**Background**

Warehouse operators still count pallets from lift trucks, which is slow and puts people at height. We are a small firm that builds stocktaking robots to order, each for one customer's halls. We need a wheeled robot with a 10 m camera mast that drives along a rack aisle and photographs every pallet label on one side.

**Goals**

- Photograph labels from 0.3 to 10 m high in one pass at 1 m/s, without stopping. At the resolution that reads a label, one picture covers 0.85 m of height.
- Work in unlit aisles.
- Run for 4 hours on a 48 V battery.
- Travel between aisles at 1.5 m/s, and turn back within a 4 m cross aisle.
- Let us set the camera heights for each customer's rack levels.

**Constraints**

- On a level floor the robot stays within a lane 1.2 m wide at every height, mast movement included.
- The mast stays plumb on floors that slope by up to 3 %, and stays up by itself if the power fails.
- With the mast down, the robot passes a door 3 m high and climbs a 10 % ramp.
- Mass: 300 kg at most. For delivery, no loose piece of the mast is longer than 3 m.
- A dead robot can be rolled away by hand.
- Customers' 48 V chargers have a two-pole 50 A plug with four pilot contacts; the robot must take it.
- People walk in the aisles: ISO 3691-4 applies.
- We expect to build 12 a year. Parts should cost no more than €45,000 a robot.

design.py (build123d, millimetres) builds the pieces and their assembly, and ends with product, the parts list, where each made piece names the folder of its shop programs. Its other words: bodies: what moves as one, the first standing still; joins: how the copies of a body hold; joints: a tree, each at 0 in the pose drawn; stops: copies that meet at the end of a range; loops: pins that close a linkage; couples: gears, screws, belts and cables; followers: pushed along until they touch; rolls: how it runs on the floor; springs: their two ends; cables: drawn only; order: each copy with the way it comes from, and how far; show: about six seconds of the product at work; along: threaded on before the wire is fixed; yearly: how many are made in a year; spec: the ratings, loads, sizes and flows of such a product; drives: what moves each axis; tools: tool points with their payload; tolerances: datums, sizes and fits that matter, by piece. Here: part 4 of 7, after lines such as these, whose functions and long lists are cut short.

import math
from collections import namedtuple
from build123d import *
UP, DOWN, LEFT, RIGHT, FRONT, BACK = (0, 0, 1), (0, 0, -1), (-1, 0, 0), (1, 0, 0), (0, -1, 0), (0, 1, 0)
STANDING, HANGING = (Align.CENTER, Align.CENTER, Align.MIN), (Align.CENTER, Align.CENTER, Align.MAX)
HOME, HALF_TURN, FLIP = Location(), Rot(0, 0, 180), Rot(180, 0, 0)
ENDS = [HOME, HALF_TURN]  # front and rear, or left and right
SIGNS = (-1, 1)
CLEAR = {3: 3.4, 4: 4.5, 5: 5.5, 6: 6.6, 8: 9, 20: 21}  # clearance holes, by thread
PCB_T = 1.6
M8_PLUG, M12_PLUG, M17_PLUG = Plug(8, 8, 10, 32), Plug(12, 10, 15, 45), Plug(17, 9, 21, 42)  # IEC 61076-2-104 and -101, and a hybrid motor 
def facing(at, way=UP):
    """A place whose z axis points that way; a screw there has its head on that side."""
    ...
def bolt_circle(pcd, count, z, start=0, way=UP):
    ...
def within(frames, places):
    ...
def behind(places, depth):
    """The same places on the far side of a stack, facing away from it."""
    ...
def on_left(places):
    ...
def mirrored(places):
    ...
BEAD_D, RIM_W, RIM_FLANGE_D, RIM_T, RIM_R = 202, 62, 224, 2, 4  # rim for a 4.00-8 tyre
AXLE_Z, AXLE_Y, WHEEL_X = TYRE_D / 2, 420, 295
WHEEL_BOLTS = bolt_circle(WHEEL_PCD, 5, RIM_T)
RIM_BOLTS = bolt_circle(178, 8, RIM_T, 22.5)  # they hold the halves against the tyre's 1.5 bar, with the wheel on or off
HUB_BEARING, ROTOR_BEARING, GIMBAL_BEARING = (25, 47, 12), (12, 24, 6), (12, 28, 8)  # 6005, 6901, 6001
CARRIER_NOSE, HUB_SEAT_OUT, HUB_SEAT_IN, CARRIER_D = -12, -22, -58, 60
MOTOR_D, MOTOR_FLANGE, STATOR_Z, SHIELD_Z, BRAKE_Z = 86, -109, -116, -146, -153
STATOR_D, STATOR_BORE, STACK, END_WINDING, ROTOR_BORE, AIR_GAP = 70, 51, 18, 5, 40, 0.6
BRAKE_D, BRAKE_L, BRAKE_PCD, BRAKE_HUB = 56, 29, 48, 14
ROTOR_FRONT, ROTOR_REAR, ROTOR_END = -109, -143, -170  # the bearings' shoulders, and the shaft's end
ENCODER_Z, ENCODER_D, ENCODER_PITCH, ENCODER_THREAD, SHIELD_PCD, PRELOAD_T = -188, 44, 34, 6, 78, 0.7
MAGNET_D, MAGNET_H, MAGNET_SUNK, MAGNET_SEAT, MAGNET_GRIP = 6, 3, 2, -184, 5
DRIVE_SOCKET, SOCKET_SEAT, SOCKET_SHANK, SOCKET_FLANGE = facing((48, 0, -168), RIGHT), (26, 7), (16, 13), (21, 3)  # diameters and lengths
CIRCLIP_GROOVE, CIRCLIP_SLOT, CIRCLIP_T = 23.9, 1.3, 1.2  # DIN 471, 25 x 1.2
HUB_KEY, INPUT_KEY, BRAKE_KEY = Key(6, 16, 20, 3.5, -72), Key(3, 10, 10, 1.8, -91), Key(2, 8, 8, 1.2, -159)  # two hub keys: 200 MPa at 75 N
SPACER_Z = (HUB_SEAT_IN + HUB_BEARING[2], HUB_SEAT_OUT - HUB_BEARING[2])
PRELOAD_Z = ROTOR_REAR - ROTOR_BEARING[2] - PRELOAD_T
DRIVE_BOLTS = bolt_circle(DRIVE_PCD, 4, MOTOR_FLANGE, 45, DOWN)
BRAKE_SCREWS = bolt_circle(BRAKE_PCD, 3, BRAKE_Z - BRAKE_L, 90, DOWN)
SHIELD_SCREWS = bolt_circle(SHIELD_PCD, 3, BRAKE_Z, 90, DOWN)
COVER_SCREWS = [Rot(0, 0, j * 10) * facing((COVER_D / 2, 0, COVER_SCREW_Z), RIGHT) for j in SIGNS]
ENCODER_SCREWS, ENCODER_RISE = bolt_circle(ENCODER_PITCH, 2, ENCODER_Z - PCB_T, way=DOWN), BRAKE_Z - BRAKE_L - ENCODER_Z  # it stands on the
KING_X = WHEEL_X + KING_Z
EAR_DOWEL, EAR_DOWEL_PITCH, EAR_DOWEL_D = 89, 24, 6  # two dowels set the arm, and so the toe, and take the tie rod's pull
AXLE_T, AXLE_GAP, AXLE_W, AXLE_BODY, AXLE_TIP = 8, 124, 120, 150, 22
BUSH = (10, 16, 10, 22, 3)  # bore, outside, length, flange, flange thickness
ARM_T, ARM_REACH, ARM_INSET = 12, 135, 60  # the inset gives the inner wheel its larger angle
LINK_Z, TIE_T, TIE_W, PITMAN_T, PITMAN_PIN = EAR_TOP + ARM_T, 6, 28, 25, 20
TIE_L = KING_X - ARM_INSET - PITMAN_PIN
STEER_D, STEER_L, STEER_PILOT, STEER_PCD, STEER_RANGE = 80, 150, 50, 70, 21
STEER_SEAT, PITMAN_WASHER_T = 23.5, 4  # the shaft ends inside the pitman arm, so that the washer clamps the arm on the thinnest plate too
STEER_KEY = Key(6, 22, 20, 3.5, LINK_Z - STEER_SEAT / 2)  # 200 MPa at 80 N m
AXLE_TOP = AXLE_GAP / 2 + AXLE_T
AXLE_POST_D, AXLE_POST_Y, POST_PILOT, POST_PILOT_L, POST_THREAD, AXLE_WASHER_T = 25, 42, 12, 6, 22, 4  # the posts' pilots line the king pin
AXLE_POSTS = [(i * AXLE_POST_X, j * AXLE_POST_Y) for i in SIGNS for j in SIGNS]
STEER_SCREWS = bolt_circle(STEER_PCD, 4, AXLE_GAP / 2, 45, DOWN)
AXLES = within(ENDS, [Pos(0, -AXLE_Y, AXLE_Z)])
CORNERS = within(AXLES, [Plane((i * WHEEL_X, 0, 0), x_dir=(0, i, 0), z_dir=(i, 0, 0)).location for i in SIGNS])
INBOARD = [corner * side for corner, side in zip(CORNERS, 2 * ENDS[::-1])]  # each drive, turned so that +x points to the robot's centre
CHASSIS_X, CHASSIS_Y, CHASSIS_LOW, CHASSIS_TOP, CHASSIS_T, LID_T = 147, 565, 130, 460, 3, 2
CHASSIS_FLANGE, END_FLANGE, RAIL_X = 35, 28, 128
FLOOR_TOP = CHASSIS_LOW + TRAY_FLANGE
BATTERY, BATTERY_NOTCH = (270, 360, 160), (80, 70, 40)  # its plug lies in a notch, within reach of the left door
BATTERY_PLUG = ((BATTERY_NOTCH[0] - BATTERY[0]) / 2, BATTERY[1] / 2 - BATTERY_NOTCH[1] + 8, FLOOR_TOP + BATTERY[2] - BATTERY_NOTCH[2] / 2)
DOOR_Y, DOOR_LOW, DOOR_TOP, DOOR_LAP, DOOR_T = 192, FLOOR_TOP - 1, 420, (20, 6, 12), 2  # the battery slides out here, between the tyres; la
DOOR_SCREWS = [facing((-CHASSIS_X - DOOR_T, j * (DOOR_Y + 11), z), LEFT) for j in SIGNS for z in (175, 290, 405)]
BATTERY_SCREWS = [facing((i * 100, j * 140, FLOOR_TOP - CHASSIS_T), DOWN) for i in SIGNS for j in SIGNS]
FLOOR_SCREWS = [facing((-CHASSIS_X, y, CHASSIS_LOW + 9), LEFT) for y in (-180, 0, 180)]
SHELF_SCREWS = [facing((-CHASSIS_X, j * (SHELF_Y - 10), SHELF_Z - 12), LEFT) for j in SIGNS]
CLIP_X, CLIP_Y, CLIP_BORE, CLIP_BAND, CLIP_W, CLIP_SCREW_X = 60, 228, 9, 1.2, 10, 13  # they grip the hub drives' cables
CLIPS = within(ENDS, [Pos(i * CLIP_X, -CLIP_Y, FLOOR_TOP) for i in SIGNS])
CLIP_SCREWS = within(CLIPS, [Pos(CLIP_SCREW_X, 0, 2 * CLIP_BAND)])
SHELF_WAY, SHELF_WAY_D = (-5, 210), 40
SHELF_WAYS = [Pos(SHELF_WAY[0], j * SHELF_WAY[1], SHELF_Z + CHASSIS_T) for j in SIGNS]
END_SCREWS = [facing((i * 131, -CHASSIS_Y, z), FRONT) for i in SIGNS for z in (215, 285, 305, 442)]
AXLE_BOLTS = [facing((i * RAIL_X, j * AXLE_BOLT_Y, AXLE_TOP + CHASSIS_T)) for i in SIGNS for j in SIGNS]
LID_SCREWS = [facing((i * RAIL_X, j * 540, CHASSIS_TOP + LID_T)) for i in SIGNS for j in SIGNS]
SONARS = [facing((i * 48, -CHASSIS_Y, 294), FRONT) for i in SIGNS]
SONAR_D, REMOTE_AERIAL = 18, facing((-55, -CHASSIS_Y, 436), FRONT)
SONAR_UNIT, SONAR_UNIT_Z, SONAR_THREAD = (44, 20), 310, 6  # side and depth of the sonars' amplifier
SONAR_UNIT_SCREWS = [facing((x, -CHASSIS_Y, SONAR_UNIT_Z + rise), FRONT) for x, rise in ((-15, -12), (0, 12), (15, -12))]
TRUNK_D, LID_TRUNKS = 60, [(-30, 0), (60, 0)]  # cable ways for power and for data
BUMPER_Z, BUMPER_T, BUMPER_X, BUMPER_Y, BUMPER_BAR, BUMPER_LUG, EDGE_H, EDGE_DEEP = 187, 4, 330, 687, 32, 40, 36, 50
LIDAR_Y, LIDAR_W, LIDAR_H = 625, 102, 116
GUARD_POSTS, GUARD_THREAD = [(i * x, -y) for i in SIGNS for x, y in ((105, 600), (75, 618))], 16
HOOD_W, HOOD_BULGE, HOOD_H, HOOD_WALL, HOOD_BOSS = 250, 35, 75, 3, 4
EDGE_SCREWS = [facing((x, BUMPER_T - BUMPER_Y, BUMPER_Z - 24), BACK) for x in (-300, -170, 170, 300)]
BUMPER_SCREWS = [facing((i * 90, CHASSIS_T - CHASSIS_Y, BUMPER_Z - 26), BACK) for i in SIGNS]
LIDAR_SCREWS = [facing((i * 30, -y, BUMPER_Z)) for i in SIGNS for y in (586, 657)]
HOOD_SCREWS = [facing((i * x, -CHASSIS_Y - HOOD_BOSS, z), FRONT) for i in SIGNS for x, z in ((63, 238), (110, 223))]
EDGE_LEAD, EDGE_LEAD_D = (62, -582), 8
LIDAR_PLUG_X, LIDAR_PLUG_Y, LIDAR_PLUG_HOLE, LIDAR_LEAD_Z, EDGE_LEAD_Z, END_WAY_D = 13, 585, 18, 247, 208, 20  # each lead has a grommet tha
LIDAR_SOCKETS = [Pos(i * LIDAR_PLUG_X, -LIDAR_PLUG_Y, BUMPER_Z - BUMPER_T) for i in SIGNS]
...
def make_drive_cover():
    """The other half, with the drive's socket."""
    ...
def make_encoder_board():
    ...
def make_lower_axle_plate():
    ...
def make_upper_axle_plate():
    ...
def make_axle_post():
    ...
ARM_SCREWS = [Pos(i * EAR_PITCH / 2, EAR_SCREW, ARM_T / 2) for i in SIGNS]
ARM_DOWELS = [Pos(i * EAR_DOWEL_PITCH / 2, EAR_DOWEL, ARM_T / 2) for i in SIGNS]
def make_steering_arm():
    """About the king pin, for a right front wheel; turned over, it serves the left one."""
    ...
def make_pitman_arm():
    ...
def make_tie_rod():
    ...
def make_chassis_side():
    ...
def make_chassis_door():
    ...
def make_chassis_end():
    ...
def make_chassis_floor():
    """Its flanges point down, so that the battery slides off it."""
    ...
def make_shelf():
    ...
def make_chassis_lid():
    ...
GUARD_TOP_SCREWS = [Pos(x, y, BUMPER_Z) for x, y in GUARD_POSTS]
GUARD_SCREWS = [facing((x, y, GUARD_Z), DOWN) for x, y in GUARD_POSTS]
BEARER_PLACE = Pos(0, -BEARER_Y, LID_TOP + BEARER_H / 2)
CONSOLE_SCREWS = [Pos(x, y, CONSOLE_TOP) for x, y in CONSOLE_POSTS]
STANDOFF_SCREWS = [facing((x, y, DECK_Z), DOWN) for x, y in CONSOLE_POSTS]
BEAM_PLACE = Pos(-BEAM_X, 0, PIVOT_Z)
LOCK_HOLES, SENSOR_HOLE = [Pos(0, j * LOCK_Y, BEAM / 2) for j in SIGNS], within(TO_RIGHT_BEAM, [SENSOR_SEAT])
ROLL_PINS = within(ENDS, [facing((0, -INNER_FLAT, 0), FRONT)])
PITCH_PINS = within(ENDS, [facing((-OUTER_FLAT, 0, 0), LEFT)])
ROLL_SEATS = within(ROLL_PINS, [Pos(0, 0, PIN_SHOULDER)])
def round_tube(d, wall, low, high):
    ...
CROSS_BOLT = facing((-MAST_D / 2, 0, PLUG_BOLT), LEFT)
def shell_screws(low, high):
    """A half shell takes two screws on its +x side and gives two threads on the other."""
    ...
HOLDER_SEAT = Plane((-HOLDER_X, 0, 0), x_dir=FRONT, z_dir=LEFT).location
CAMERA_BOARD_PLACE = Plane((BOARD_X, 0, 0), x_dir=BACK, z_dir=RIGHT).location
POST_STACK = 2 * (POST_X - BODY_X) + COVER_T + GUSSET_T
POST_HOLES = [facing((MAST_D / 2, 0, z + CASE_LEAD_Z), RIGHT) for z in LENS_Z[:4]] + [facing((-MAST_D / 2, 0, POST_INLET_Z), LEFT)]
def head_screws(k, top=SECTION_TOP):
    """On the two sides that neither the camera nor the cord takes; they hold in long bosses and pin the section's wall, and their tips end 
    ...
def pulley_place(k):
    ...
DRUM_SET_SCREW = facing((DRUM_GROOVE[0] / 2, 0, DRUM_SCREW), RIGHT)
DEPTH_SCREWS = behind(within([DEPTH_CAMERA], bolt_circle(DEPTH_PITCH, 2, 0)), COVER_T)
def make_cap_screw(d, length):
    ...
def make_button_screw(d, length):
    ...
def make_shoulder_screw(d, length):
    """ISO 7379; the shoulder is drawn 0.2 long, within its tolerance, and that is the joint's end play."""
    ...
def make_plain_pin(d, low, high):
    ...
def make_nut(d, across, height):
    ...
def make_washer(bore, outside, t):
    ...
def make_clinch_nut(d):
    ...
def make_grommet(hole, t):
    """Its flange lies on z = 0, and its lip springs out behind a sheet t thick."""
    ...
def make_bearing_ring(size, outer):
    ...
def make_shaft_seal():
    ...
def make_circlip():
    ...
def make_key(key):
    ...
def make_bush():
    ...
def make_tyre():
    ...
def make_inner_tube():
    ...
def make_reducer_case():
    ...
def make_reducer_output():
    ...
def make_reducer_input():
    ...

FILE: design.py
def make_stator():
    with BuildPart() as stack:
        add(round_tube(STATOR_D, (STATOR_D - STATOR_BORE) / 2, STATOR_Z - STACK, STATOR_Z))
        with Locations((0, 0, STATOR_Z - STACK / 2)):
            with PolarLocations(STATOR_BORE / 2, 18):
                Box(2.4, 1.2, STACK, mode=Mode.SUBTRACT)  # slot mouths
    return stack.part


def make_windings():
    with BuildPart() as windings:
        for low in (STATOR_Z, STATOR_Z - STACK - END_WINDING):
            revolve(turned([(STATOR_D - 4, low, low + END_WINDING)], [(STATOR_BORE + 2.6, low, low + END_WINDING)], 1.2), Axis.Z)
    return windings.part


def make_rotor():
    outer = STATOR_BORE - 2 * AIR_GAP
    with BuildPart() as rotor:
        add(round_tube(outer, (outer - ROTOR_BORE) / 2, STATOR_Z - STACK - 2, STATOR_Z + 2))
        with Locations((0, 0, STATOR_Z - STACK / 2)):
            with PolarLocations(outer / 2, 20):
                Box(5, 0.5, STACK + 4, mode=Mode.SUBTRACT)  # between the magnets
    return rotor.part


def make_brake_body():
    with BuildPart() as body:
        round_bar(BRAKE_D, BRAKE_Z - BRAKE_L, BRAKE_Z - 8.15)  # coil
        round_bar(BRAKE_D - 1, BRAKE_Z - 8, BRAKE_Z - 5)  # armature plate
        boss(BRAKE_SCREWS, 5.5, BRAKE_L)
        round_bar(BRAKE_HUB + 1, BRAKE_Z - BRAKE_L, BRAKE_Z, Mode.SUBTRACT)
        drill(BRAKE_SCREWS, 3.2, BRAKE_L)
        drill(ENCODER_SCREWS, 3, ENCODER_THREAD, PCB_T + ENCODER_RISE)
    return body.part


def make_brake_disc():
    with BuildPart() as disc:
        round_bar(BRAKE_PCD - 7.5, BRAKE_Z - 5, BRAKE_Z)
        round_bar(BRAKE_HUB, BRAKE_Z - 10, BRAKE_Z)
        keyed_bore(BRAKE_KEY, BRAKE_Z - 10, BRAKE_Z)
    return disc.part


def make_steering_motor():
    with BuildPart() as motor:
        revolve(turned([(STEER_PILOT, AXLE_TOP - 3, AXLE_TOP), (STEER_D, AXLE_TOP, AXLE_TOP + 65), (STEER_D - 6, AXLE_TOP + 65, AXLE_TOP + STEER_L - 22), (STEER_D - 14, AXLE_TOP + STEER_L - 22, AXLE_TOP + STEER_L)]), Axis.Z)
        round_bar(25.1, AXLE_TOP - 3, AXLE_TOP + 30.5, Mode.SUBTRACT)
        drill(STEER_SCREWS, 6, AXLE_T + 12)
    return motor.part

def make_steering_shaft():
    low = LINK_Z - STEER_SEAT
    with BuildPart() as shaft:
        revolve(turned([(STEER_KEY.shaft - 0.02, low, LINK_Z), (25, LINK_Z, AXLE_TOP + 30)]), Axis.Z)
        extrude(keyway(STEER_KEY), STEER_KEY.width, mode=Mode.SUBTRACT)
        round_bar(8, low, low + 19, Mode.SUBTRACT)
    return shaft.part


def make_battery():
    (w, d, h), (notch_w, notch_d, notch_h) = BATTERY, BATTERY_NOTCH
    with BuildPart() as battery:
        block(about(w), about(d), (FLOOR_TOP, FLOOR_TOP + h))
        fillet(battery.edges().filter_by(Axis.Z), 10)
        block((-w / 2, notch_w - w / 2), (d / 2 - notch_d, d / 2), (FLOOR_TOP + h - notch_h, FLOOR_TOP + h), Mode.SUBTRACT)
        block(about(60, BATTERY_PLUG[0]), (d / 2 - notch_d, BATTERY_PLUG[1]), about(24, BATTERY_PLUG[2]))
        drill(BATTERY_SCREWS, 6, CHASSIS_T + 12)
    return battery.part


def make_cable_clip():
    r = CLIP_BORE / 2 + CLIP_BAND
    with BuildPart() as clip:
        boss([facing((0, CLIP_W / 2, r), BACK)], 2 * r, CLIP_W)
        block((0, CLIP_SCREW_X + CLIP_W / 2), about(CLIP_W), (0, 2 * CLIP_BAND))
        drill([facing((0, CLIP_W / 2, r), BACK)], CLIP_BORE, CLIP_W)
        drill([Pos(CLIP_SCREW_X, 0, 2 * CLIP_BAND)], 4.4, 2 * CLIP_BAND)
    return clip.part


def make_sonar_unit():
    side, deep = SONAR_UNIT
    with BuildPart() as box:
        block(about(side), (CHASSIS_T - CHASSIS_Y, CHASSIS_T - CHASSIS_Y + deep), about(side, SONAR_UNIT_Z))
        fillet(box.edges().filter_by(Axis.Y), 3)
        drill(SONAR_UNIT_SCREWS, 3, CHASSIS_T + SONAR_THREAD)
    return box.part


def make_unit(size, fins=0, ported=(), screw=4):
    w, d, h = size
    with BuildPart() as unit:
        block(about(w), about(d), (0, h))
        fillet(unit.edges().filter_by(Axis.Z), 3)
        block(about(min(w - 8, 40)), about(d + 2 * EAR_L), (0, EAR_T))
        if ported:
            sockets(ported, M8_PLUG)
        else:
            block((w / 2, w / 2 + SOCKET_L), about(0.7 * d), about(min(16, h / 2), h / 2))  # its row of terminals
        for k in range(1, fins):
            block(about(w / fins / 2, w * (k / fins - 0.5)), about(d), (h - 8, h), Mode.SUBTRACT)
        drill(ear_screws(size), CLEAR[screw], EAR_T)
    return unit.part


def make_plug(plug):
    """Its coupling nut stands on the socket's face; the lead leaves by the other end."""
    with BuildPart() as body:
        revolve(turned([(plug.d, 0, plug.nose + 3), (plug.d - 1, plug.nose + 3, plug.length - 8), (0.7 * plug.d, plug.length - 8, plug.length)]), Axis.Z)
        round_bar(plug.thread, 0, plug.nose + 1, Mode.SUBTRACT)
    return body.part


def make_port_cap():
    with BuildPart() as cap:
        revolve(turned([(M8_PLUG.d, 0, M8_PLUG.nose + 3)]), Axis.Z)
        round_bar(M8_PLUG.thread, 0, M8_PLUG.nose + 1, Mode.SUBTRACT)
    return cap.part


def make_drive_socket():
    with BuildPart() as socket:
        add(make_barrel(*SOCKET_SHANK, *SOCKET_FLANGE))
        sockets([Pos(0, 0, SOCKET_FLANGE[1])], M17_PLUG)
    return socket.part


def make_threaded_spacer():
    with BuildPart() as spacer:
        revolve(turned([(HOOK_REST_D, -HOOK_REST_L, 0)]), Axis.Z)
        drill([HOME], 5, HOOK_REST_L)
    return spacer.part


def damper_eye(z):
    bore, outside, width = DAMPER_EYE
    boss([facing((width / 2, 0, z), RIGHT)], outside, width)
    drill([facing((width / 2, 0, z), RIGHT)], bore, width)


def make_damper_body():
    with BuildPart() as body:
        revolve(turned([(DAMPER_ROD + 2, DAMPER_EYE[1] / 2 - 2, DAMPER_EYE[1] / 2 + 2), (DAMPER_D, DAMPER_EYE[1] / 2 + 2, DAMPER_BODY)], lead_in=1), Axis.Z)
        round_bar(DAMPER_ROD + 0.06, DAMPER_EYE[1], DAMPER_BODY, Mode.SUBTRACT)
        damper_eye(0)
    return body.part


def make_damper_rod():
    with BuildPart() as rod:
        round_bar(DAMPER_ROD, DAMPER_EYE[1] + 5, DAMPER_L - DAMPER_EYE[1] / 2 + 2)
        damper_eye(DAMPER_L)
    return rod.part


def make_release_switch():
    with BuildPart() as switch:
        add(make_barrel(RESET_D, RELEASE_L, 29, 14))
        block(about(1.5), about(8), (4, 14), Mode.SUBTRACT)  # for its key
    return switch.part


def make_safety_edge():
    low = BUMPER_Z - EDGE_H
    with BuildPart() as edge:
        with BuildSketch(Plane.YZ) as profile:
            Polygon((-BUMPER_Y, low), (-BUMPER_Y, BUMPER_Z), (-BUMPER_Y - 22, BUMPER_Z), (-BUMPER_Y - EDGE_DEEP, low + 11), (-BUMPER_Y - EDGE_DEEP, low), align=None)
            fillet([v for v in profile.vertices() if v.X < -BUMPER_Y - 1], 5)
        extrude(amount=BUMPER_X, both=True)
        drill(EDGE_SCREWS, 5, BUMPER_T + 10)
    return edge.part


def make_lidar():
    top = BUMPER_Z - BUMPER_T
    with BuildPart() as lidar:
        block(about(LIDAR_W), about(LIDAR_W, -LIDAR_Y), (top - 0.45 * LIDAR_H, top))
        fillet(lidar.edges().filter_by(Axis.Z), 8)
        with Locations((0, -LIDAR_Y, top - LIDAR_H)):
            round_bar(LIDAR_W - 12, 0, 25)
            Cone(LIDAR_W / 2 - 12, LIDAR_W / 2 - 5, 0.56 * LIDAR_H, align=STANDING)  # the scanning window
        drill(LIDAR_SCREWS, 5, BUMPER_T + 10)
        sockets(LIDAR_SOCKETS, M12_PLUG)
    return lidar.part


def make_barrel(d, length, head_d, head_h):
    """A panel part: its head on z = 0, its threaded barrel below."""
    with BuildPart() as barrel:
        revolve(turned([(d, -length, 0), (head_d, 0, head_h)]), Axis.Z)
    return barrel.part


def make_aerial():
    with BuildPart() as aerial:
        revolve(turned([(6, -12, 0), (14, 0, 30), (10, 30, 85)], lead_in=1), Axis.Z)
    return aerial.part


def make_stop_head():
    with BuildPart() as mushroom:
        round_bar(40, 28, 48)
        fillet(mushroom.edges().sort_by(Axis.Z)[-1], 9)
        round_bar(18, 20, 30)
    return mushroom.part


def make_stop_contacts():
    with BuildPart() as contacts:
        block(about(29.5), about(29.5), (-19, -13))
        block(about(20), about(38), (-47, -19))
    return contacts.part


def make_keypad():
    w, d, t = KEYPAD
    with BuildPart() as keypad:
        with BuildSketch():
            RectangleRounded(w, d, 4)
        extrude(amount=t)
        block(about(KEYPAD_BACK[0]), about(KEYPAD_BACK[1]), (-KEYPAD_BACK[2], 0))
        block(about(w - 24), (4, d / 2 - 8), (t - 0.5, t), Mode.SUBTRACT)  # the display's window
        with BuildSketch(Plane.XY.offset(t)):
            with Locations((0, -d / 4)):
                with GridLocations(19, 14, 4, 2):
                    RectangleRounded(15, 10, 2)
        extrude(amount=0.5)
    return keypad.part


def make_isolator():
    with BuildPart() as switch:
        round_bar(46, -RECESS_WALL - 40, -RECESS_WALL)
        round_bar(22, -RECESS_WALL, 20)
        round_bar(10, 20, SPINDLE_TIP)
        drill([Pos(0, 0, SPINDLE_TIP)], 4, 10)
    return switch.part


def make_isolator_handle():
    with BuildPart() as handle:
        round_bar(20, 20, 44)
        round_bar(10, 20, SPINDLE_TIP, Mode.SUBTRACT)
        with BuildSketch(Plane.XY.offset(HANDLE_SEAT)):
            with Locations((0, 12)):
                SlotOverall(66, 18, rotation=90)
        extrude(amount=18)
        drill([Pos(0, 0, HANDLE_SEAT)], 8, 18, -18)
        drill([Pos(0, 0, HANDLE_SEAT)], CLEAR[4], HANDLE_SEAT - SPINDLE_TIP)
    return handle.part


def make_charge_socket():
    with BuildPart() as socket:
        block(about(44), about(54), (0, CHARGE_H))
        fillet(socket.edges().filter_by(Axis.Y), 2)
        for i in SIGNS:
            block(about(14, i * 9), (-27, -10), about(10, CHARGE_H / 2), Mode.SUBTRACT)  # its two mouths
        drill(bolt_circle(CHARGE_PITCH, 2, CHARGE_H), CLEAR[3], CHARGE_H)
    return socket.part


def make_socket_cap():
    with BuildPart() as cap:
        Box(*SOCKET_CAP)
        fillet(cap.edges().filter_by(Axis.Z), 8)
        drill([facing((0, SOCKET_CAP[1] / 2, 0), BACK)], CAP_STRAP, SOCKET_CAP[1])
    return cap.part


def make_depth_camera():
    with BuildPart() as camera:
        with BuildSketch():
            RectangleRounded(90, 60, 8)
        extrude(amount=14)
        drill([Pos(x, 8, 14) for x in (-26, 0, 26)], 14, 2)
        drill(bolt_circle(DEPTH_PITCH, 2, 0, way=DOWN), 4, 8)
    return camera.part


def make_camera():
    """A board camera with its lens, about the tube's axis."""
    with BuildPart() as camera:
        block((BOARD_X - CAMERA_T, BOARD_X), about(CAMERA_W), about(CAMERA_W))
        block((CASE_BACK + 10, BOARD_X - CAMERA_T), about(26), about(26))
        lens = [facing((LENS_TIP, 0, 0), RIGHT)]
        boss(lens, LENS_D - 4, LENS_TIP - BOARD_X)
        for start, length in ((0, 10), (13, 8), (24, 8)):  # hood, focus ring and iris ring
            boss(lens, LENS_D, length, start)
        drill(lens, LENS_D - 5, 3)
        drill(CAMERA_SCREWS, 3.2, PCB_T + CAMERA_T)
    return camera.part


def make_post_plug():
    with BuildPart() as plug:
        revolve(turned([(MAST_D - 2 * POST_WALL - 1, -14, 0), (MAST_D, 0, 5)], lead_in=1), Axis.Z)
        for z in (-11, -7.5, -4):  # ribs, 48 across when free; drawn as they sit, bent back in the tube
            round_bar(MAST_D - 2 * POST_WALL + 0.1, z, z + 0.8)
        round_bar(MAST_D - 9, -14, 1, Mode.SUBTRACT)
    return plug.part


def make_prop_motor_base():
    with BuildPart() as base:
        round_bar(29.2, MOTOR_FACE, MOTOR_FACE + 3.5)
        round_bar(11.2, MOTOR_FACE, MOTOR_FACE + PROP_SEAT - 3)
        round_bar(28, MOTOR_FACE + 5, MOTOR_FACE + PROP_SEAT - 4)  # the wound stator
        round_bar(5.7, MOTOR_FACE, MOTOR_FACE + PROP_SEAT, Mode.SUBTRACT)
        drill(PROP_MOTOR_SCREWS, 3, MOUNT_T + 3.5)
    return base.part


def make_prop_motor_bell():
    top = MOTOR_FACE + PROP_SEAT
    with BuildPart() as bell:
        round_bar(34, MOTOR_FACE + 4, top - 1)
        round_bar(28.5, MOTOR_FACE + 4, top - 2.5, Mode.SUBTRACT)
        drill(bolt_circle(21, 6, top - 1), 6, 1.5)
        round_bar(13, top - 2.5, top)
        round_bar(5.6, MOTOR_FACE + 0.5, top - 1)
        round_bar(5, top, top + 14)
    return bell.part


def make_propeller():
    middle = MOTOR_FACE + PROP_SEAT + PROP_HUB / 2
    stations = [(4, 8, 25, 3), (22, 18, 22, 2.2), (50, 21, 17, 1.6), (75, 15, 13, 1.2), (PROP_D / 2, 6, 11, 0.8)]  # radius, chord, pitch angle, thickness
    with BuildPart() as blade:
        for r, chord, angle, thickness in stations:
            with BuildSketch(Plane.YZ.offset(r)):
                with Locations((0, middle)):
                    Ellipse(chord / 2, thickness / 2, rotation=angle)
        loft(ruled=True)
    with BuildPart() as propeller:
        round_bar(13, *about(PROP_HUB, middle))
        with PolarLocations(0, 3):
            add(blade.part)
        round_bar(5.05, *about(PROP_HUB, middle), Mode.SUBTRACT)
    return propeller.part


def make_coiled_cord():
    """Stretched, along z, with a straight tail at each end."""
    rise, low, high = COIL_L - 2 * COIL_TAIL, (0, 0, COIL_LUG_T), (0, 0, COIL_L - COIL_LUG_T)
    with BuildPart() as cord:
        with BuildLine() as path:
            coil = Helix(rise / COIL_TURNS, rise, COIL_D / 2, center=(0, 0, COIL_TAIL))
            Line((0, 0, 0), low)
            Spline(low, coil @ 0, tangents=(UP, coil % 0))
            Spline(coil @ 1, high, tangents=(coil % 1, UP))
            Line(high, (0, 0, COIL_L))
        with BuildSketch():
            Circle(COIL_CORD / 2)
        sweep(path=path.wire())
    return cord.part


def make_head_switch():
    with BuildPart() as switch:
        block((CASE_BACK + CASE_WALL, CASE_BACK + CASE_WALL + HEAD_SWITCH[0]), about(HEAD_SWITCH[1]), (HEAD_SWITCH_Z, HEAD_SWITCH_Z + HEAD_SWITCH[2]))
    return switch.part


def make_winch_motor():
    with BuildPart() as motor:
        block((-31.5, 14.5), about(32), (-25, 0))
        fillet(motor.edges().filter_by(Axis.Z), 3)
        round_bar(10, 0, 0.8)
        boss([facing((-62.5, 0, -12.5), LEFT)], 24.4, 31)
        round_bar(6.1, -25, 1, Mode.SUBTRACT)
        drill(WINCH_SCREWS, 3, WINCH_WALL + 7)
    return motor.part


def make_winch_shaft():
    with BuildPart() as shaft:
        revolve(turned([(6, -25, 14)], lead_in=0.4), Axis.Z)
        block((2.5, 4), about(6), (3, 14), Mode.SUBTRACT)
    return shaft.part


# Where each piece stands


def on_wheels(*places):
    return within(CORNERS, places or [HOME])


def on_axles(*places):
    return within(AXLES, places or [HOME])


def at_heights(heights, x=0):
    return [Pos(x, 0, z) for z in heights]


KINGS = [Pos(i * KING_X, 0, 0) for i in SIGNS]
TIE_RODS = [Pos(i * (PITMAN_PIN + TIE_L / 2), ARM_REACH, LINK_Z + BUSH[4]) for i in SIGNS]
LEGS = [Pos(-LEG_X, j * BEARER_Y, 0) for j in SIGNS]
STOPS = [Pos(*CONSOLE_STOP, CONSOLE_TOP), Pos(HOUSING_STOP)]
RESET = [Pos(*RESET_BUTTON, CONSOLE_TOP)]
AERIALS = within(ENDS, [REMOTE_AERIAL]), [TOWER_AERIAL] + mirrored([TOWER_AERIAL])
POST_CAMERAS, MAST_CAMERAS, HEADS = at_heights(LENS_Z[:4], POST_X), at_heights(LENS_Z[4:]), at_heights(HEAD_Z)
CAMERAS = POST_CAMERAS + MAST_CAMERAS + HEADS
LAMPS = within(POST_CAMERAS[:-1] + MAST_CAMERAS[:-1], [Pos(0, 0, LAMP_RISE)]) + [MAST_CAMERAS[-1] * Pos(0, 0, TOP_LAMP_RISE)]
LIGHTS = LAMPS + within(HEADS, [HEAD_LAMP])
HOLDERS = within(at_heights(PILOT_Z), [Rot(0, 0, 90) * FLIP]) + at_heights(SWITCH_Z + [SPEED_BOX_Z, WINCH_BOX_Z])
JUNCTION, EGGS = within(at_heights(JOINTS_Z[:1]), ENDS), within(at_heights(JOINTS_Z[1:]), ENDS)
SECTION_FEET = at_heights([z + SLIDER_LOW for z in HEAD_Z[:3]])
PULLEYS = [HEADS[k] * pulley_place(k) for k in range(3)]
WINCH_AT = STAND * WINCH
LEFT_PANEL_SCREWS = PANEL_SCREWS + within([HALF_TURN], mirrored(PANEL_SCREWS))
UPSIDE_DOWN = Pos(0, 0, CENTRE_LOW + BODY_TOP) * Rot(0, 180, 0)
DISC_TOP = DISC_LOW + DISCS * DISC_T
TOP_HUB = Pos(0, 0, DRONE_Z - JOINTS_Z[2])
MAST_JOINTS = at_heights(JOINTS_Z)
HOOKS = [CATCH * Plane.XZ.offset(-j * (HOOK_Y + HOOK_T / 2)).location for j in SIGNS]
HOOK_RESTS = [CATCH * facing((HOOK_REST_X, j * HOOK_Y, HOOK_REST_Z), (0, j, 0)) for j in SIGNS]
DRIVE_PLUGS = within(INBOARD, [DRIVE_SOCKET * Pos(0, 0, SOCKET_FLANGE[1])])
DECK_PLUGS = {name: within(UNITS[name][1], PORTS[name]) for name in ("Safety relay", "Network unit")}
SWITCH_PLUGS = [within([HOLDERS[2] * HOLDER_SEAT], PORTS["Mast switch"]), within([HOLDERS[3] * HOLDER_SEAT], PORTS["Mast switch"][1:-1])]  # the upper switch has two ports to spare
COILS = [HEADS[k] * Pos(COIL_X[k], COIL_Y, COIL_LUG_Z) for k in range(3)]

AT = {
    **dict.fromkeys(["Tyre", "Inner tube", "Hub shaft", "Hub carrier", "Bearing spacer", "Inner spacer", "Knuckle", "Reducer case", "Reducer output", "Reducer input", "Motor housing",
                     "Stator", "Windings", "Rotor", "Rotor shaft", "Magnet holder", "End shield", "Brake body", "Brake disc"], CORNERS),
    "Rim half": on_wheels(FLIP, HOME),
    "Wheel bolt": on_wheels(*WHEEL_BOLTS),
    "Rim bolt": on_wheels(*RIM_BOLTS),
    "Rim nut": on_wheels(*behind(RIM_BOLTS, 2 * RIM_T)),
    "Preload washer": on_wheels(Pos(0, 0, PRELOAD_Z)),
    "Drive cover": INBOARD,
    "Drive lid": within(INBOARD, [HALF_TURN]),
    "Drive socket": within(INBOARD, [DRIVE_SOCKET]),
    "Drive socket nut": within(INBOARD, behind([DRIVE_SOCKET], SOCKET_SEAT[1])),
    "Drive plug": DRIVE_PLUGS,
    "Shield screw": on_wheels(*SHIELD_SCREWS),
    **dict.fromkeys(["Hub bearing outer ring", "Hub bearing inner ring"], on_wheels(*at_heights([SPACER_Z[1], HUB_SEAT_IN]))),
    **dict.fromkeys(["Rotor bearing outer ring", "Rotor bearing inner ring"], on_wheels(*at_heights([ROTOR_FRONT, ROTOR_REAR - ROTOR_BEARING[2]]))),
    "Hub seal": on_wheels(Pos(0, 0, CARRIER_NOSE) * FLIP),
    "Hub circlip": on_wheels(Pos(0, 0, HUB_SEAT_IN - CIRCLIP_T)),
    "Hub key": on_wheels(*within(ENDS, [key_place(HUB_KEY)])),
    "Input key": on_wheels(key_place(INPUT_KEY)),
    "Brake key": on_wheels(key_place(BRAKE_KEY)),
    "Encoder magnet": on_wheels(Pos(0, 0, MAGNET_SEAT + MAGNET_SUNK - MAGNET_H)),
    "Encoder board": on_wheels(Pos(0, 0, ENCODER_Z - PCB_T)),
    "Encoder screw": on_wheels(*ENCODER_SCREWS),
    "Encoder spacer": on_wheels(*behind(ENCODER_SCREWS, PCB_T)),
    "Brake screw": on_wheels(*BRAKE_SCREWS),
    "Drive cover screw": on_wheels(*within(ENDS, COVER_SCREWS)),
    "Drive bolt": on_wheels(*DRIVE_BOLTS),
    "King pin": on_wheels(*KING_PINS),
    **dict.fromkeys(["Lower axle plate", "Upper axle plate", "Steering motor", "Steering shaft", "Pitman arm"], AXLES),
    "Axle post": on_axles(*[Pos(x, y, 0) for x, y in AXLE_POSTS]),
    "Lower post washer": on_axles(*[facing((x, y, -AXLE_TOP), DOWN) for x, y in AXLE_POSTS]),
    "Upper post washer": on_axles(*[Pos(x, y, AXLE_TOP) for x, y in AXLE_POSTS]),
    "Lower post screw": on_axles(*[facing((x, y, -AXLE_TOP - AXLE_WASHER_T), DOWN) for x, y in AXLE_POSTS]),
    "Upper post screw": on_axles(*[Pos(x, y, AXLE_TOP + AXLE_WASHER_T) for x, y in AXLE_POSTS]),
    "Lower king bush": on_axles(*within(KINGS, [Pos(0, 0, -AXLE_GAP / 2)])),
    "Upper king bush": on_axles(*within(KINGS, [Pos(0, 0, AXLE_GAP / 2) * FLIP])),
    "Steering motor screw": on_axles(*STEER_SCREWS),
    "Steering key": on_axles(key_place(STEER_KEY)),
    "Pitman washer": on_axles(Pos(0, 0, LINK_Z - PITMAN_T) * FLIP),
    "Pitman screw": on_axles(Pos(0, 0, LINK_Z - PITMAN_T - PITMAN_WASHER_T) * FLIP),
    "Steering arm": on_axles(*[king * Pos(0, 0, LINK_Z - ARM_T / 2) * Rot(0, turn, 0) for king, turn in zip(KINGS, (180, 0))]),
    "Steering arm screw": on_axles(*within(KINGS, within([Pos(0, 0, LINK_Z - ARM_T / 2)], ARM_SCREWS))),
    "Steering arm dowel": on_axles(*within(KINGS, within([Pos(0, 0, LINK_Z - ARM_T / 2 - 2 * ARM_T)], ARM_DOWELS))),
    "Tie rod": on_axles(*TIE_RODS),
    "Tie rod bush": on_axles(*within(TIE_RODS, [Pos(i * TIE_L / 2, 0, 0) * FLIP for i in SIGNS])),
    "Pitman pin": on_axles(*[Pos(i * PITMAN_PIN, ARM_REACH, LINK_Z) for i in SIGNS]),
    "Steering arm pin": on_axles(*[Pos(i * (KING_X - ARM_INSET), ARM_REACH, LINK_Z) for i in SIGNS]),
    "Axle bolt": on_axles(*AXLE_BOLTS),
    **dict.fromkeys(["Chassis floor", "Shelf", "Chassis lid", "Battery", "Deck", "Console", "Swing limiter", "Mast foot", "Left housing", "Right housing", "Post gusset", "Recess",
                     "Front left panel", "Front right panel", "Left shoulder", "Right shoulder", "Left tower side", "Right tower side", "Tower front"], [HOME]),
    **dict.fromkeys(["Chassis side", "Chassis door", "Chassis end", "Sonar unit", "Bumper plate", "Safety edge", "Lidar", "Lidar guard", "Lidar hood"], ENDS),
    "Lid grommet": [Pos(x, y, LID_TOP) for x, y in LID_TRUNKS],
    "Shelf grommet": SHELF_WAYS,
    "Deck grommet": DECK_WAYS,
    "End grommet": within(ENDS, END_WAYS),
    "Bumper grommet": within(ENDS, [EDGE_WAY]),
    "Battery screw": BATTERY_SCREWS,
    "Door screw": within(ENDS, DOOR_SCREWS),
    "Door clinch nut": within(ENDS, behind(DOOR_SCREWS, DOOR_T + CHASSIS_T)),
    "Cable clip": CLIPS,
    "Clip screw": CLIP_SCREWS,
    "Floor screw": within(ENDS, FLOOR_SCREWS),
    "Shelf screw": within(ENDS, SHELF_SCREWS),
    "Floor clinch nut": within(ENDS, behind(FLOOR_SCREWS, 2 * CHASSIS_T)),
    "Shelf clinch nut": within(ENDS, behind(SHELF_SCREWS, 2 * CHASSIS_T)),
    "Unit clinch nut": behind(unit_screws(*SHELF_UNITS), EAR_T + CHASSIS_T),
    "Side clinch nut": within(ENDS, on_left(behind(within(ENDS, END_SCREWS), 2 * CHASSIS_T) + behind(LID_SCREWS, LID_T + CHASSIS_T))),
    "Rail clinch nut": within(ENDS, [facing((-RAIL_X, j * y, CHASSIS_TOP - CHASSIS_T), DOWN) for j in SIGNS for y in (BEARER_Y, AXLE_Y)]),
    "Bumper clinch nut": within(ENDS, behind(BUMPER_SCREWS, CHASSIS_T + BUMPER_T)),
    "Hood clinch nut": within(ENDS, behind(HOOD_SCREWS, HOOD_BOSS + CHASSIS_T)),
    "End screw": within(ENDS, END_SCREWS),
    "Lid screw": LID_SCREWS,
    "Bumper screw": within(ENDS, BUMPER_SCREWS),
    "Edge screw": within(ENDS, EDGE_SCREWS),
    "Lidar screw": within(ENDS, LIDAR_SCREWS),
    "Lidar plug": within(ENDS, LIDAR_SOCKETS),
    "Guard post": within(ENDS, [Pos(x, y, 0) for x, y in GUARD_POSTS]),
    "Guard screw": within(ENDS, GUARD_TOP_SCREWS + GUARD_SCREWS),
    "Hood screw": within(ENDS, HOOD_SCREWS),
    "Sonar": within(ENDS, SONARS),
    "Sonar nut": within(ENDS, behind(SONARS, CHASSIS_T)),
    "Sonar unit screw": within(ENDS, SONAR_UNIT_SCREWS),
    "Aerial": AERIALS[0] + AERIALS[1],
    "Aerial nut": behind(AERIALS[0], CHASSIS_T) + behind(AERIALS[1], COVER_T),
    **{name: places for name, (_, places) in UNITS.items()},
    "Shelf unit screw": unit_screws(*SHELF_UNITS),
    "Deck unit screw": unit_screws(*DECK_UNITS),
    "Unit plug": DECK_PLUGS["Safety relay"] + DECK_PLUGS["Network unit"],
    "Power board": [POWER_AT * Pos(0, 0, POWER_RISE)],
    "Board standoff": within([POWER_AT], POWER_POSTS),
    "Board screw": within([POWER_AT * Pos(0, 0, POWER_RISE + PCB_T)], POWER_POSTS),
    "Bearer": within(ENDS, [BEARER_PLACE]),
    "Bearer screw": within(ENDS, BEARER_SCREWS),
    "Pillar": within(PILLAR_BOLTS, [Pos(0, 0, LID_TOP - DECK_TOP)]),
    "Pillar bolt": PILLAR_BOLTS,
    "Console standoff": [Pos(x, y, DECK_TOP) for x, y in CONSOLE_POSTS],
    "Standoff screw": STANDOFF_SCREWS,
    "Console screw": CONSOLE_SCREWS,
    **dict.fromkeys(["Stop button body", "Stop button head", "Stop button contacts"], STOPS),
    "Stop button nut": behind(STOPS, COVER_T),
    "Reset button": RESET,
    "Panel nut": behind(RESET, COVER_T) + [ISOLATOR] + behind([RELEASE_SWITCH], COVER_T),
    "Release switch": [RELEASE_SWITCH],
    "Start button": [START_BUTTON],
    "Start button nut": behind([START_BUTTON], COVER_T),
    "Keypad": [KEYPAD_AT],
    "Frame foot": within(ENDS, within(LEGS, [Pos(0, 0, DECK_TOP)])),

    "Frame leg": within(ENDS, within(LEGS, [Pos(0, 0, LEG_LOW) * Rot(0, LEG_LEAN, 0)])),
    "Frame rung": within(ENDS, [Pos(-RUNG_X, 0, RUNG_Z)]),
    "Gimbal beam": within(ENDS, [BEAM_PLACE]),
    "Beam sleeve": within(ENDS, within([BEAM_PLACE], LOCK_HOLES)),
    "Foot bolt": within(ENDS, FOOT_BOLTS),
    "Nut plate": within(ENDS, within(LEGS, [Pos(0, 0, DECK_Z - BEARER_WALL)])),
    "Limiter screw": LIMITER_SCREWS + mirrored(LIMITER_SCREWS),
    "Limiter nut": behind(LIMITER_SCREWS + mirrored(LIMITER_SCREWS), LIMITER_T + RUNG),
    "Gland": GLANDS,
    "Gland nut": behind(GLANDS, LIMITER_T),
    "Bar pin": BAR_PINS,
    "Bar pin nut": behind(BAR_PINS, LIMITER_T),
    "Bar washer": within(BAR_PINS, [Pos(0, 0, BAR_T)]),
    **dict.fromkeys(["Plunger body", "Plunger pin"], [PLUNGER]),
    "Plunger nut": [Pos(PLUNGER_X, BAR_Y, LIMITER_Z + LIMITER_T + BAR_T)],
    "Bar sensor": [BAR_SENSOR],
    "Bar sensor nut": behind([BAR_SENSOR], LIMITER_T),
    "Stop bar": [Pos(0, BAR_Y, LIMITER_Z + LIMITER_T)],
    "Lock plate": LOCK_PLATES,
    "Lock screw": within(LOCK_PLATES, LOCK_SCREWS),
    "Lock cheek": within(LOCK_PLATES, ENDS),
    "Cheek screw": within(LOCK_PLATES, within(ENDS, CHEEK_SCREWS)),
    "Lock nut": behind(within(LOCK_PLATES, LOCK_SCREWS), LOCK_T + BEAM),
    "Hook hanger": LOCK_PLATES[:1],
    "Hanger screw": within(LOCK_PLATES[:1], HANGER_SCREWS),
    "Fold hook": HOOKS,
    **dict.fromkeys(["Hook pin", "Hook washer"], within([CATCH], HOOK_PINS)),
    "Hook lock": [CATCH * HOOK_PARKED],
    "Hook spacer": HOOK_RESTS,
    "Hook screw": within(HOOK_RESTS, [Pos(0, 0, HOOK_T)]),
    **dict.fromkeys(["Fold lever", "Damper stay"], [PIVOT]),
    "Lever screw": within([PIVOT], LEVER_SCREWS),
    "Stay screw": within([PIVOT], STAY_SCREWS),
    **dict.fromkeys(["Damper body", "Damper rod"], [DAMPER]),
    "Damper pin": within([PIVOT], [CRANK_PIN, ANCHOR_PIN]),
    "Damper washer": [PIVOT * ANCHOR_PIN * Pos(0, 0, -AXLE_WASHER_T)],
    "Upright sensor": [UPRIGHT_SENSOR],
    "Upright sensor nut": [PIVOT * SENSOR_SEAT],
    **dict.fromkeys(["Bearing block", "Pitch bearing outer ring", "Pitch bearing inner ring"], BLOCKS),
    "Block screw": within(BLOCKS, BLOCK_SCREWS),
    **dict.fromkeys(["Outer ring", "Inner ring"], [PIVOT]),
    **dict.fromkeys(["Roll bearing outer ring", "Roll bearing inner ring"], within([PIVOT], within(ROLL_SEATS, [Pos(0, 0, -GIMBAL_BEARING[2])]))),
    "Floating pitch pin": within([PIVOT], PITCH_PINS[:1]),
    **dict.fromkeys(["Pitch pin", "Pitch spacer"], within([PIVOT], PITCH_PINS[1:])),
    "Roll pin": within([PIVOT], ROLL_PINS),
    "Ring dowel": [PIVOT * facing((-RING_DOWEL[1] / 2, 0, 0), RIGHT)],
    "Buffer": at_heights([LIMITER_Z + LIMITER_T + BUFFER_RISE - BUFFER_H]),
    "Mast plug": at_heights([MAST_LOW]),
    "Cross bolt": [Pos(0, 0, MAST_LOW) * CROSS_BOLT],
    "Cross bolt nut": behind([Pos(0, 0, MAST_LOW) * CROSS_BOLT], MAST_D),
    "Weight rod": at_heights([ROD_TOP]),
    "Counterweight": [Pos(0, 0, DISC_LOW + k * DISC_T) * Rot(0, 0, k * 360 / DISCS) for k in range(DISCS)],
    "Weight nut": [Pos(0, 0, DISC_TOP), Pos(0, 0, DISC_LOW) * FLIP],
    "Rod lock nut": [Pos(0, 0, MAST_LOW + PLUG[0][1]) * FLIP],
    "Foot spigot": MAST_JOINTS[:1],
    "Spigot": MAST_JOINTS[1:],
    "Mast tube": MAST_JOINTS[:2],
    "Top mast tube": MAST_JOINTS[2:],
    "Ferrule": MAST_JOINTS,
    "Joint pin": within(MAST_JOINTS, [JOINT_PIN * Pos(0, 0, -JOINT_PIN_L)]),
    "Joint bolt": within(MAST_JOINTS, [JOINT_BOLT]),
    "Joint nut": within(MAST_JOINTS, behind([JOINT_BOLT], FERRULE_D)),
    "Junction shell": JUNCTION,
    "Joint shell": EGGS,
    "Shell screw": within(JUNCTION, shell_screws(BOX_LOW, BOX_TOP)) + within(EGGS, shell_screws(*about(EGG_H))),
    "Cable tie": at_heights(MORE_TIES_Z + [z - TIE_BELOW_LENS for z in LENS_Z[4:]]),
    "Unit holder": HOLDERS,
    "Holder clamp screw": within(HOLDERS, [COLLAR_SCREW]),
    "Holder unit screw": within(HOLDERS, within([HOLDER_SEAT], ear_screws(PILOT_BOX))),
    "Inertial unit": within(HOLDERS[:1], [HOLDER_SEAT]),
    "Autopilot": within(HOLDERS[1:2], [HOLDER_SEAT]),
    "Mast switch": within(HOLDERS[2:4], [HOLDER_SEAT]),
    "Switch plug": SWITCH_PLUGS[0] + SWITCH_PLUGS[1],
    "Port cap": within([HOLDERS[3] * HOLDER_SEAT], [PORTS["Mast switch"][k] for k in (0, -1)]),
    "Speed controller": within(HOLDERS[4:5], [HOLDER_SEAT]),
    "Winch driver": within(HOLDERS[5:], [HOLDER_SEAT]),
    "Camera case": POST_CAMERAS + MAST_CAMERAS,
    "Case clamp screw": within(POST_CAMERAS + MAST_CAMERAS, [Pos(0, 0, CASE_COLLAR_Z) * COLLAR_SCREW]),
    "Camera": CAMERAS,
    "Camera board": within(CAMERAS, [CAMERA_BOARD_PLACE]),
    "Camera screw": within(CAMERAS, CAMERA_SCREWS + BOARD_SCREWS),
    "Lamp holder": LAMPS,
    "Lamp clamp screw": within(LAMPS, [COLLAR_SCREW]),
    "Lamp board": within(LIGHTS, [Plane((LAMP_X, 0, 0), x_dir=BACK, z_dir=RIGHT).location]),
    "Lamp screw": within(LIGHTS, LAMP_SCREWS),
    "Camera post": [Pos(POST_X, 0, 0)],
    "Post plug": [Pos(POST_X, 0, POST_LOW) * FLIP, Pos(POST_X, 0, POST_TOP)],
    "Post clamp": within(at_heights(POST_CLAMP_Z, POST_X), ENDS),
    "Post washer": POST_BOLTS,
    "Post bolt": within(POST_BOLTS, [Pos(0, 0, POST_WASHER_T)]),
    "Post clinch nut": behind(POST_BOLTS, POST_STACK),
    "Post grommet": [POST_INLET],
    "Inlet grommet": [Pos(POST_X, 0, 0) * POST_HOLES[-1]],
    "Lead bush": within([Pos(POST_X, 0, 0)], behind(POST_HOLES[:-1], LEAD_BUSH_SUNK)),
    "Gusset screw": GUSSET_SCREWS,
    "Deck clinch nut": behind(GUSSET_SCREWS, GUSSET_T + DECK_T),
    "Drone hub": at_heights([DRONE_Z]),
    **dict.fromkeys(["Drone arm", "Motor mount", "Propeller motor base", "Propeller motor bell", "Propeller"], ARMS),
    "Drone arm screw": within(ARMS, TUBE_SCREWS),
    "Drone arm nut": within(ARMS, behind(TUBE_SCREWS, TUBE_D)),
    "Hub screw": [Pos(0, 0, DRONE_Z) * HUB_SCREW],
    "Propeller motor screw": within(ARMS, PROP_MOTOR_SCREWS),
    "Propeller nut": within(ARMS, [Pos(0, 0, MOTOR_FACE + PROP_SEAT + PROP_HUB)]),
    "Telescope stand": [STAND],
    "Hub inertial unit": [STAND],
    "Stand washer": within([STAND], STAND_HOLES + behind(STAND_HOLES, STAND_T + HUB_FLANGE_T)),
    "Stand nut": within([STAND * Pos(0, 0, STAND_WASHER_T)], STAND_HOLES),
    "Stand screw": within([STAND], behind(STAND_HOLES, STAND_T + HUB_FLANGE_T + STAND_WASHER_T)),
    "Base section": [STAND * Pos(0, 0, STAND_T)],
    **{f"{stage} section": [foot * Pos(0, 0, SLIDER_FLOOR)] for stage, foot in zip(("Lower", "Middle", "Top"), SECTION_FEET)},
    **{f"{stage} slider": [foot] for stage, foot in zip(("Lower", "Middle", "Top"), SECTION_FEET)},
    **{f"{stage} head": [place] for stage, place in zip(("Base", "Lower", "Middle", "Top"), HEADS)},
    "Pulley": PULLEYS,
    "Pulley pin": within(PULLEYS, [Pos(0, 0, -PULLEY_PIN_L / 2)]),
    "Head screw": [HEADS[k] * screw for k in range(3) for screw in head_screws(k)],
    "Home switch": [HEADS[0] * Pos(*HOME_AT, CASE_TOP)],
    "Home magnet": [HEADS[1] * Pos(*HOME_AT, CASE_LOW)],
    "Head switch": HEADS[:3],
    "Coiled cord": COILS,
    **dict.fromkeys(["Winch motor", "Winch shaft", "Drum"], [WINCH_AT]),
    "Winch screw": within([WINCH_AT], WINCH_SCREWS),
    "Drum screw": [WINCH_AT * DRUM_SET_SCREW * Pos(0, 0, 8.5 - DRUM_GROOVE[0] / 2)],
    **dict.fromkeys(["Rear right panel", "Rear left panel"], [HALF_TURN]),
    "Centre panel": within(ENDS, [HOME, UPSIDE_DOWN]),
    "Grille": [Pos(i * (BODY_X - 1.5 * COVER_T), 0, 0) for i in SIGNS],
    **dict.fromkeys(["Isolator", "Isolator handle"], [ISOLATOR]),
    "Isolator screw": [ISOLATOR * Pos(0, 0, HANDLE_SEAT)],
    "Charge socket": [CHARGE_SOCKET],
    "Socket cap": [SOCKET_CAP_AT],
    "Charge socket screw": CHARGE_SCREWS,
    "Depth camera": [DEPTH_CAMERA],
    "Depth camera screw": DEPTH_SCREWS,
    "Panel foot screw": all_round(PANEL_FOOT_SCREWS),
    "Centre panel screw": all_round(CENTRE_SCREWS),
    "Housing screw": all_round(PANEL_SCREWS + PANEL_TOP_SCREWS) + within(ENDS, SKIRT_SCREWS),
    "Hatch": [HOME, Pos(2 * BODY_X + COVER_T, 0, 0)],
    "Hatch screw": HATCH_SCREWS + mirrored(HATCH_SCREWS),
    "Whip base": [WHIP],
    "Whip nut": behind([WHIP], COVER_T),
    "Shoulder cover screw": within(ENDS, SHOULDER_SCREWS),
    "Tower screw": within(ENDS, TOWER_SCREWS),
    "Tower front screw": FACE_SCREWS[1:] + mirrored(FACE_SCREWS[1:]),
    "Tower wing screw": FACE_SCREWS[:1] + mirrored(FACE_SCREWS[:1]),
    "Edge trim": [SHOULDER_FACE * Pos(0, EDGE_TRIM_AT, 0) * side * Pos(SLOT_X, 0, 0) for side in ENDS[::-1]],
    "Panel clinch nut": behind(all_round(PANEL_TOP_SCREWS + CENTRE_SCREWS), 2 * COVER_T),
    "Housing clinch nut": behind(within(ENDS, LEFT_PANEL_SCREWS + SHOULDER_SCREWS), 2 * COVER_T),
    "Hatch clinch nut": behind(HATCH_SCREWS + mirrored(HATCH_SCREWS), 2 * COVER_T),
    "Shoulder clinch nut": behind(within(ENDS, TOWER_SCREWS), 2 * COVER_T),
    "Tower clinch nut": behind(FACE_SCREWS + mirrored(FACE_SCREWS), 2 * COVER_T),
}


def placed(name, piece):
    return [place * piece for place in AT[name]]


if __name__ == "__main__":
    assembly = Compound(children=[
        *placed("Chassis floor", make_chassis_floor()),  # Chassis floor
        *placed("Chassis side", make_chassis_side()),  # Chassis side
        *placed("Chassis door", make_chassis_door()),  # Chassis door
        *placed("Chassis end", make_chassis_end()),  # Chassis end
        *placed("Shelf", make_shelf()),  # Shelf
        *placed("Chassis lid", make_chassis_lid()),  # Chassis lid
        *placed("Lid grommet", make_grommet(TRUNK_D, LID_T)),  # Lid grommet
        *placed("Shelf grommet", make_grommet(SHELF_WAY_D, CHASSIS_T)),  # Shelf grommet
        *placed("Deck grommet", make_grommet(TRUNK_D, DECK_T)),  # Deck grommet
        *placed("End grommet", make_grommet(END_WAY_D, CHASSIS_T)),  # End grommet
        *placed("Bumper grommet", make_grommet(EDGE_LEAD_D, BUMPER_T)),  # Bumper grommet
        *placed("Post grommet", make_grommet(LEADS_HOLE, COVER_T)),  # Post grommet
        *placed("Inlet grommet", make_grommet(LEADS_HOLE, POST_WALL + 1)),  # Inlet grommet
        *placed("Lead bush", make_washer(*LEAD_BUSH)),  # Lead bush
        *placed("Floor screw", make_button_screw(5, 10)),  # Floor screw
        *placed("Shelf screw", make_button_screw(5, 10)),  # Shelf screw
        *placed("Door screw", make_button_screw(5, 10)),  # Door screw
        *placed("End screw", make_button_screw(5, 10)),  # End screw
        *placed("Lid screw", make_button_screw(5, 8)),  # Lid screw
        *placed("Floor clinch nut", make_clinch_nut(5)),  # Floor clinch nut
        *placed("Shelf clinch nut", make_clinch_nut(5)),  # Shelf clinch nut
        *placed("Unit clinch nut", make_clinch_nut(4)),  # Unit clinch nut
        *placed("Side clinch nut", make_clinch_nut(5)),  # Side clinch nut
        *placed("Door clinch nut", make_clinch_nut(5)),  # Door clinch nut
        *placed("Rail clinch nut", make_clinch_nut(6)),  # Rail clinch nut
        *placed("Bumper clinch nut", make_clinch_nut(6)),  # Bumper clinch nut
        *placed("Hood clinch nut", make_clinch_nut(4)),  # Hood clinch nut
        *placed("Deck clinch nut", make_clinch_nut(5)),  # Deck clinch nut
        *placed("Battery", make_battery()),  # Battery
        *placed("Battery screw", make_cap_screw(6, 12)),  # Battery screw
        *placed("Cable clip", make_cable_clip()),  # Cable clip
        *placed("Clip screw", make_cap_screw(4, 8)),  # Clip screw
        *placed("Motor controller", make_unit(CONTROLLER, fins=9)),  # Motor controller
        *placed("Contactor", make_unit(CONTACTOR)),  # Contactor
        *placed("Drive precharge", make_unit(PRECHARGE)),  # Drive precharge
        *placed("Drive fuses", make_unit(FUSE_BLOCK)),  # Drive fuses
        *placed("Main fuse", make_unit(FUSE_BOX)),  # Main fuse
        *placed("Shelf unit screw", make_cap_screw(4, 8)),  # Shelf unit screw
        *placed("Tyre", make_tyre()),  # Tyre
        *placed("Inner tube", make_inner_tube()),  # Inner tube
        *placed("Rim half", make_rim_half()),  # Rim half
        *placed("Wheel bolt", make_cap_screw(8, 12)),  # Wheel bolt
        *placed("Rim bolt", make_button_screw(6, 12)),  # Rim bolt
        *placed("Rim nut", make_nut(6, 10, 7)),  # Rim nut
        *placed("Hub shaft", make_hub_shaft()),  # Hub shaft
        *placed("Hub carrier", make_hub_carrier()),  # Hub carrier
        *placed("Bearing spacer", make_bearing_spacer()),  # Bearing spacer
        *placed("Inner spacer", make_inner_spacer()),  # Inner spacer
        *placed("Hub bearing outer ring", make_bearing_ring(HUB_BEARING, outer=True)),  # Hub bearing outer ring
        *placed("Hub bearing inner ring", make_bearing_ring(HUB_BEARING, outer=False)),  # Hub bearing inner ring
        *placed("Hub seal", make_shaft_seal()),  # Hub seal
        *placed("Hub circlip", make_circlip()),  # Hub circlip
        *placed("Hub key", make_key(HUB_KEY)),  # Hub key
        *placed("Knuckle", make_knuckle()),  # Knuckle
        *placed("Reducer case", make_reducer_case()),  # Reducer case
        *placed("Reducer output", make_reducer_output()),  # Reducer output
        *placed("Reducer input", make_reducer_input()),  # Reducer input
        *placed("Motor housing", make_motor_housing()),  # Motor housing
        *placed("Stator", make_stator()),  # Stator
        *placed("Windings", make_windings()),  # Windings
        *placed("Rotor", make_rotor()),  # Rotor
        *placed("Rotor shaft", make_rotor_shaft()),  # Rotor shaft
        *placed("Rotor bearing outer ring", make_bearing_ring(ROTOR_BEARING, outer=True)),  # Rotor bearing outer ring
        *placed("Rotor bearing inner ring", make_bearing_ring(ROTOR_BEARING, outer=False)),  # Rotor bearing inner ring
        *placed("Preload washer", make_washer(19.4, 23.8, PRELOAD_T)),  # Preload washer
        *placed("Input key", make_key(INPUT_KEY)),  # Input key
        *placed("Brake key", make_key(BRAKE_KEY)),  # Brake key
        *placed("End shield", make_end_shield()),  # End shield
        *placed("Shield screw", make_cap_screw(4, 16)),  # Shield screw
        *placed("Brake body", make_brake_body()),  # Brake body
        *placed("Brake disc", make_brake_disc()),  # Brake disc
        *placed("Brake screw", make_cap_screw(3, 35)),  # Brake screw
        *placed("Magnet holder", make_magnet_holder()),  # Magnet holder
        *placed("Encoder magnet", make_plain_pin(MAGNET_D, 0, MAGNET_H)),  # Encoder magnet
        *placed("Encoder board", make_encoder_board()),  # Encoder board
        *placed("Encoder spacer", make_washer(3.2, 6, ENCODER_RISE)),  # Encoder spacer
        *placed("Encoder screw", make_cap_screw(3, 12)),  # Encoder screw
        *placed("Drive cover", make_drive_cover()),  # Drive cover
        *placed("Drive lid", make_drive_lid()),  # Drive lid
        *placed("Drive socket", make_drive_socket()),  # Drive socket
        *placed("Drive socket nut", make_nut(SOCKET_SHANK[0], 19, 3)),  # Drive socket nut
        *placed("Drive plug", make_plug(M17_PLUG)),  # Drive plug
        *placed("Drive cover screw", make_button_screw(4, 10)),  # Drive cover screw
        *placed("Drive bolt", make_cap_screw(6, 65)),  # Drive bolt
        *placed("Lower axle plate", make_lower_axle_plate()),  # Lower axle plate
        *placed("Upper axle plate", make_upper_axle_plate()),  # Upper axle plate
        *placed("Axle post", make_axle_post()),  # Axle post
        *placed("Lower post screw", make_cap_screw(8, 25)),  # Lower post screw
        *placed("Lower post washer", make_washer(8.4, 21, AXLE_WASHER_T)),  # Lower post washer
        *placed("Upper post screw", make_cap_screw(8, 25)),  # Upper post screw
        *placed("Upper post washer", make_washer(8.4, 21, AXLE_WASHER_T)),  # Upper post washer
        *placed("Lower king bush", make_bush()),  # Lower king bush
        *placed("Upper king bush", make_bush()),  # Upper king bush
        *placed("King pin", make_shoulder_screw(10, 16)),  # King pin
        *placed("Steering motor", make_steering_motor()),  # Steering motor
        *placed("Steering shaft", make_steering_shaft()),  # Steering shaft
        *placed("Steering motor screw", make_cap_screw(6, 16)),  # Steering motor screw
        *placed("Steering key", make_key(STEER_KEY)),  # Steering key
        *placed("Pitman arm", make_pitman_arm()),  # Pitman arm
        *placed("Pitman washer", make_washer(8.4, 30, PITMAN_WASHER_T)),  # Pitman washer
        *placed("Pitman screw", make_cap_screw(8, 16)),  # Pitman screw
        *placed("Steering arm", make_steering_arm()),  # Steering arm
        *placed("Steering arm screw", make_cap_screw(6, 25)),  # Steering arm screw
        *placed("Steering arm dowel", make_plain_pin(EAR_DOWEL_D, 0, 2 * ARM_T)),  # Steering arm dowel
        *placed("Tie rod", make_tie_rod()),  # Tie rod
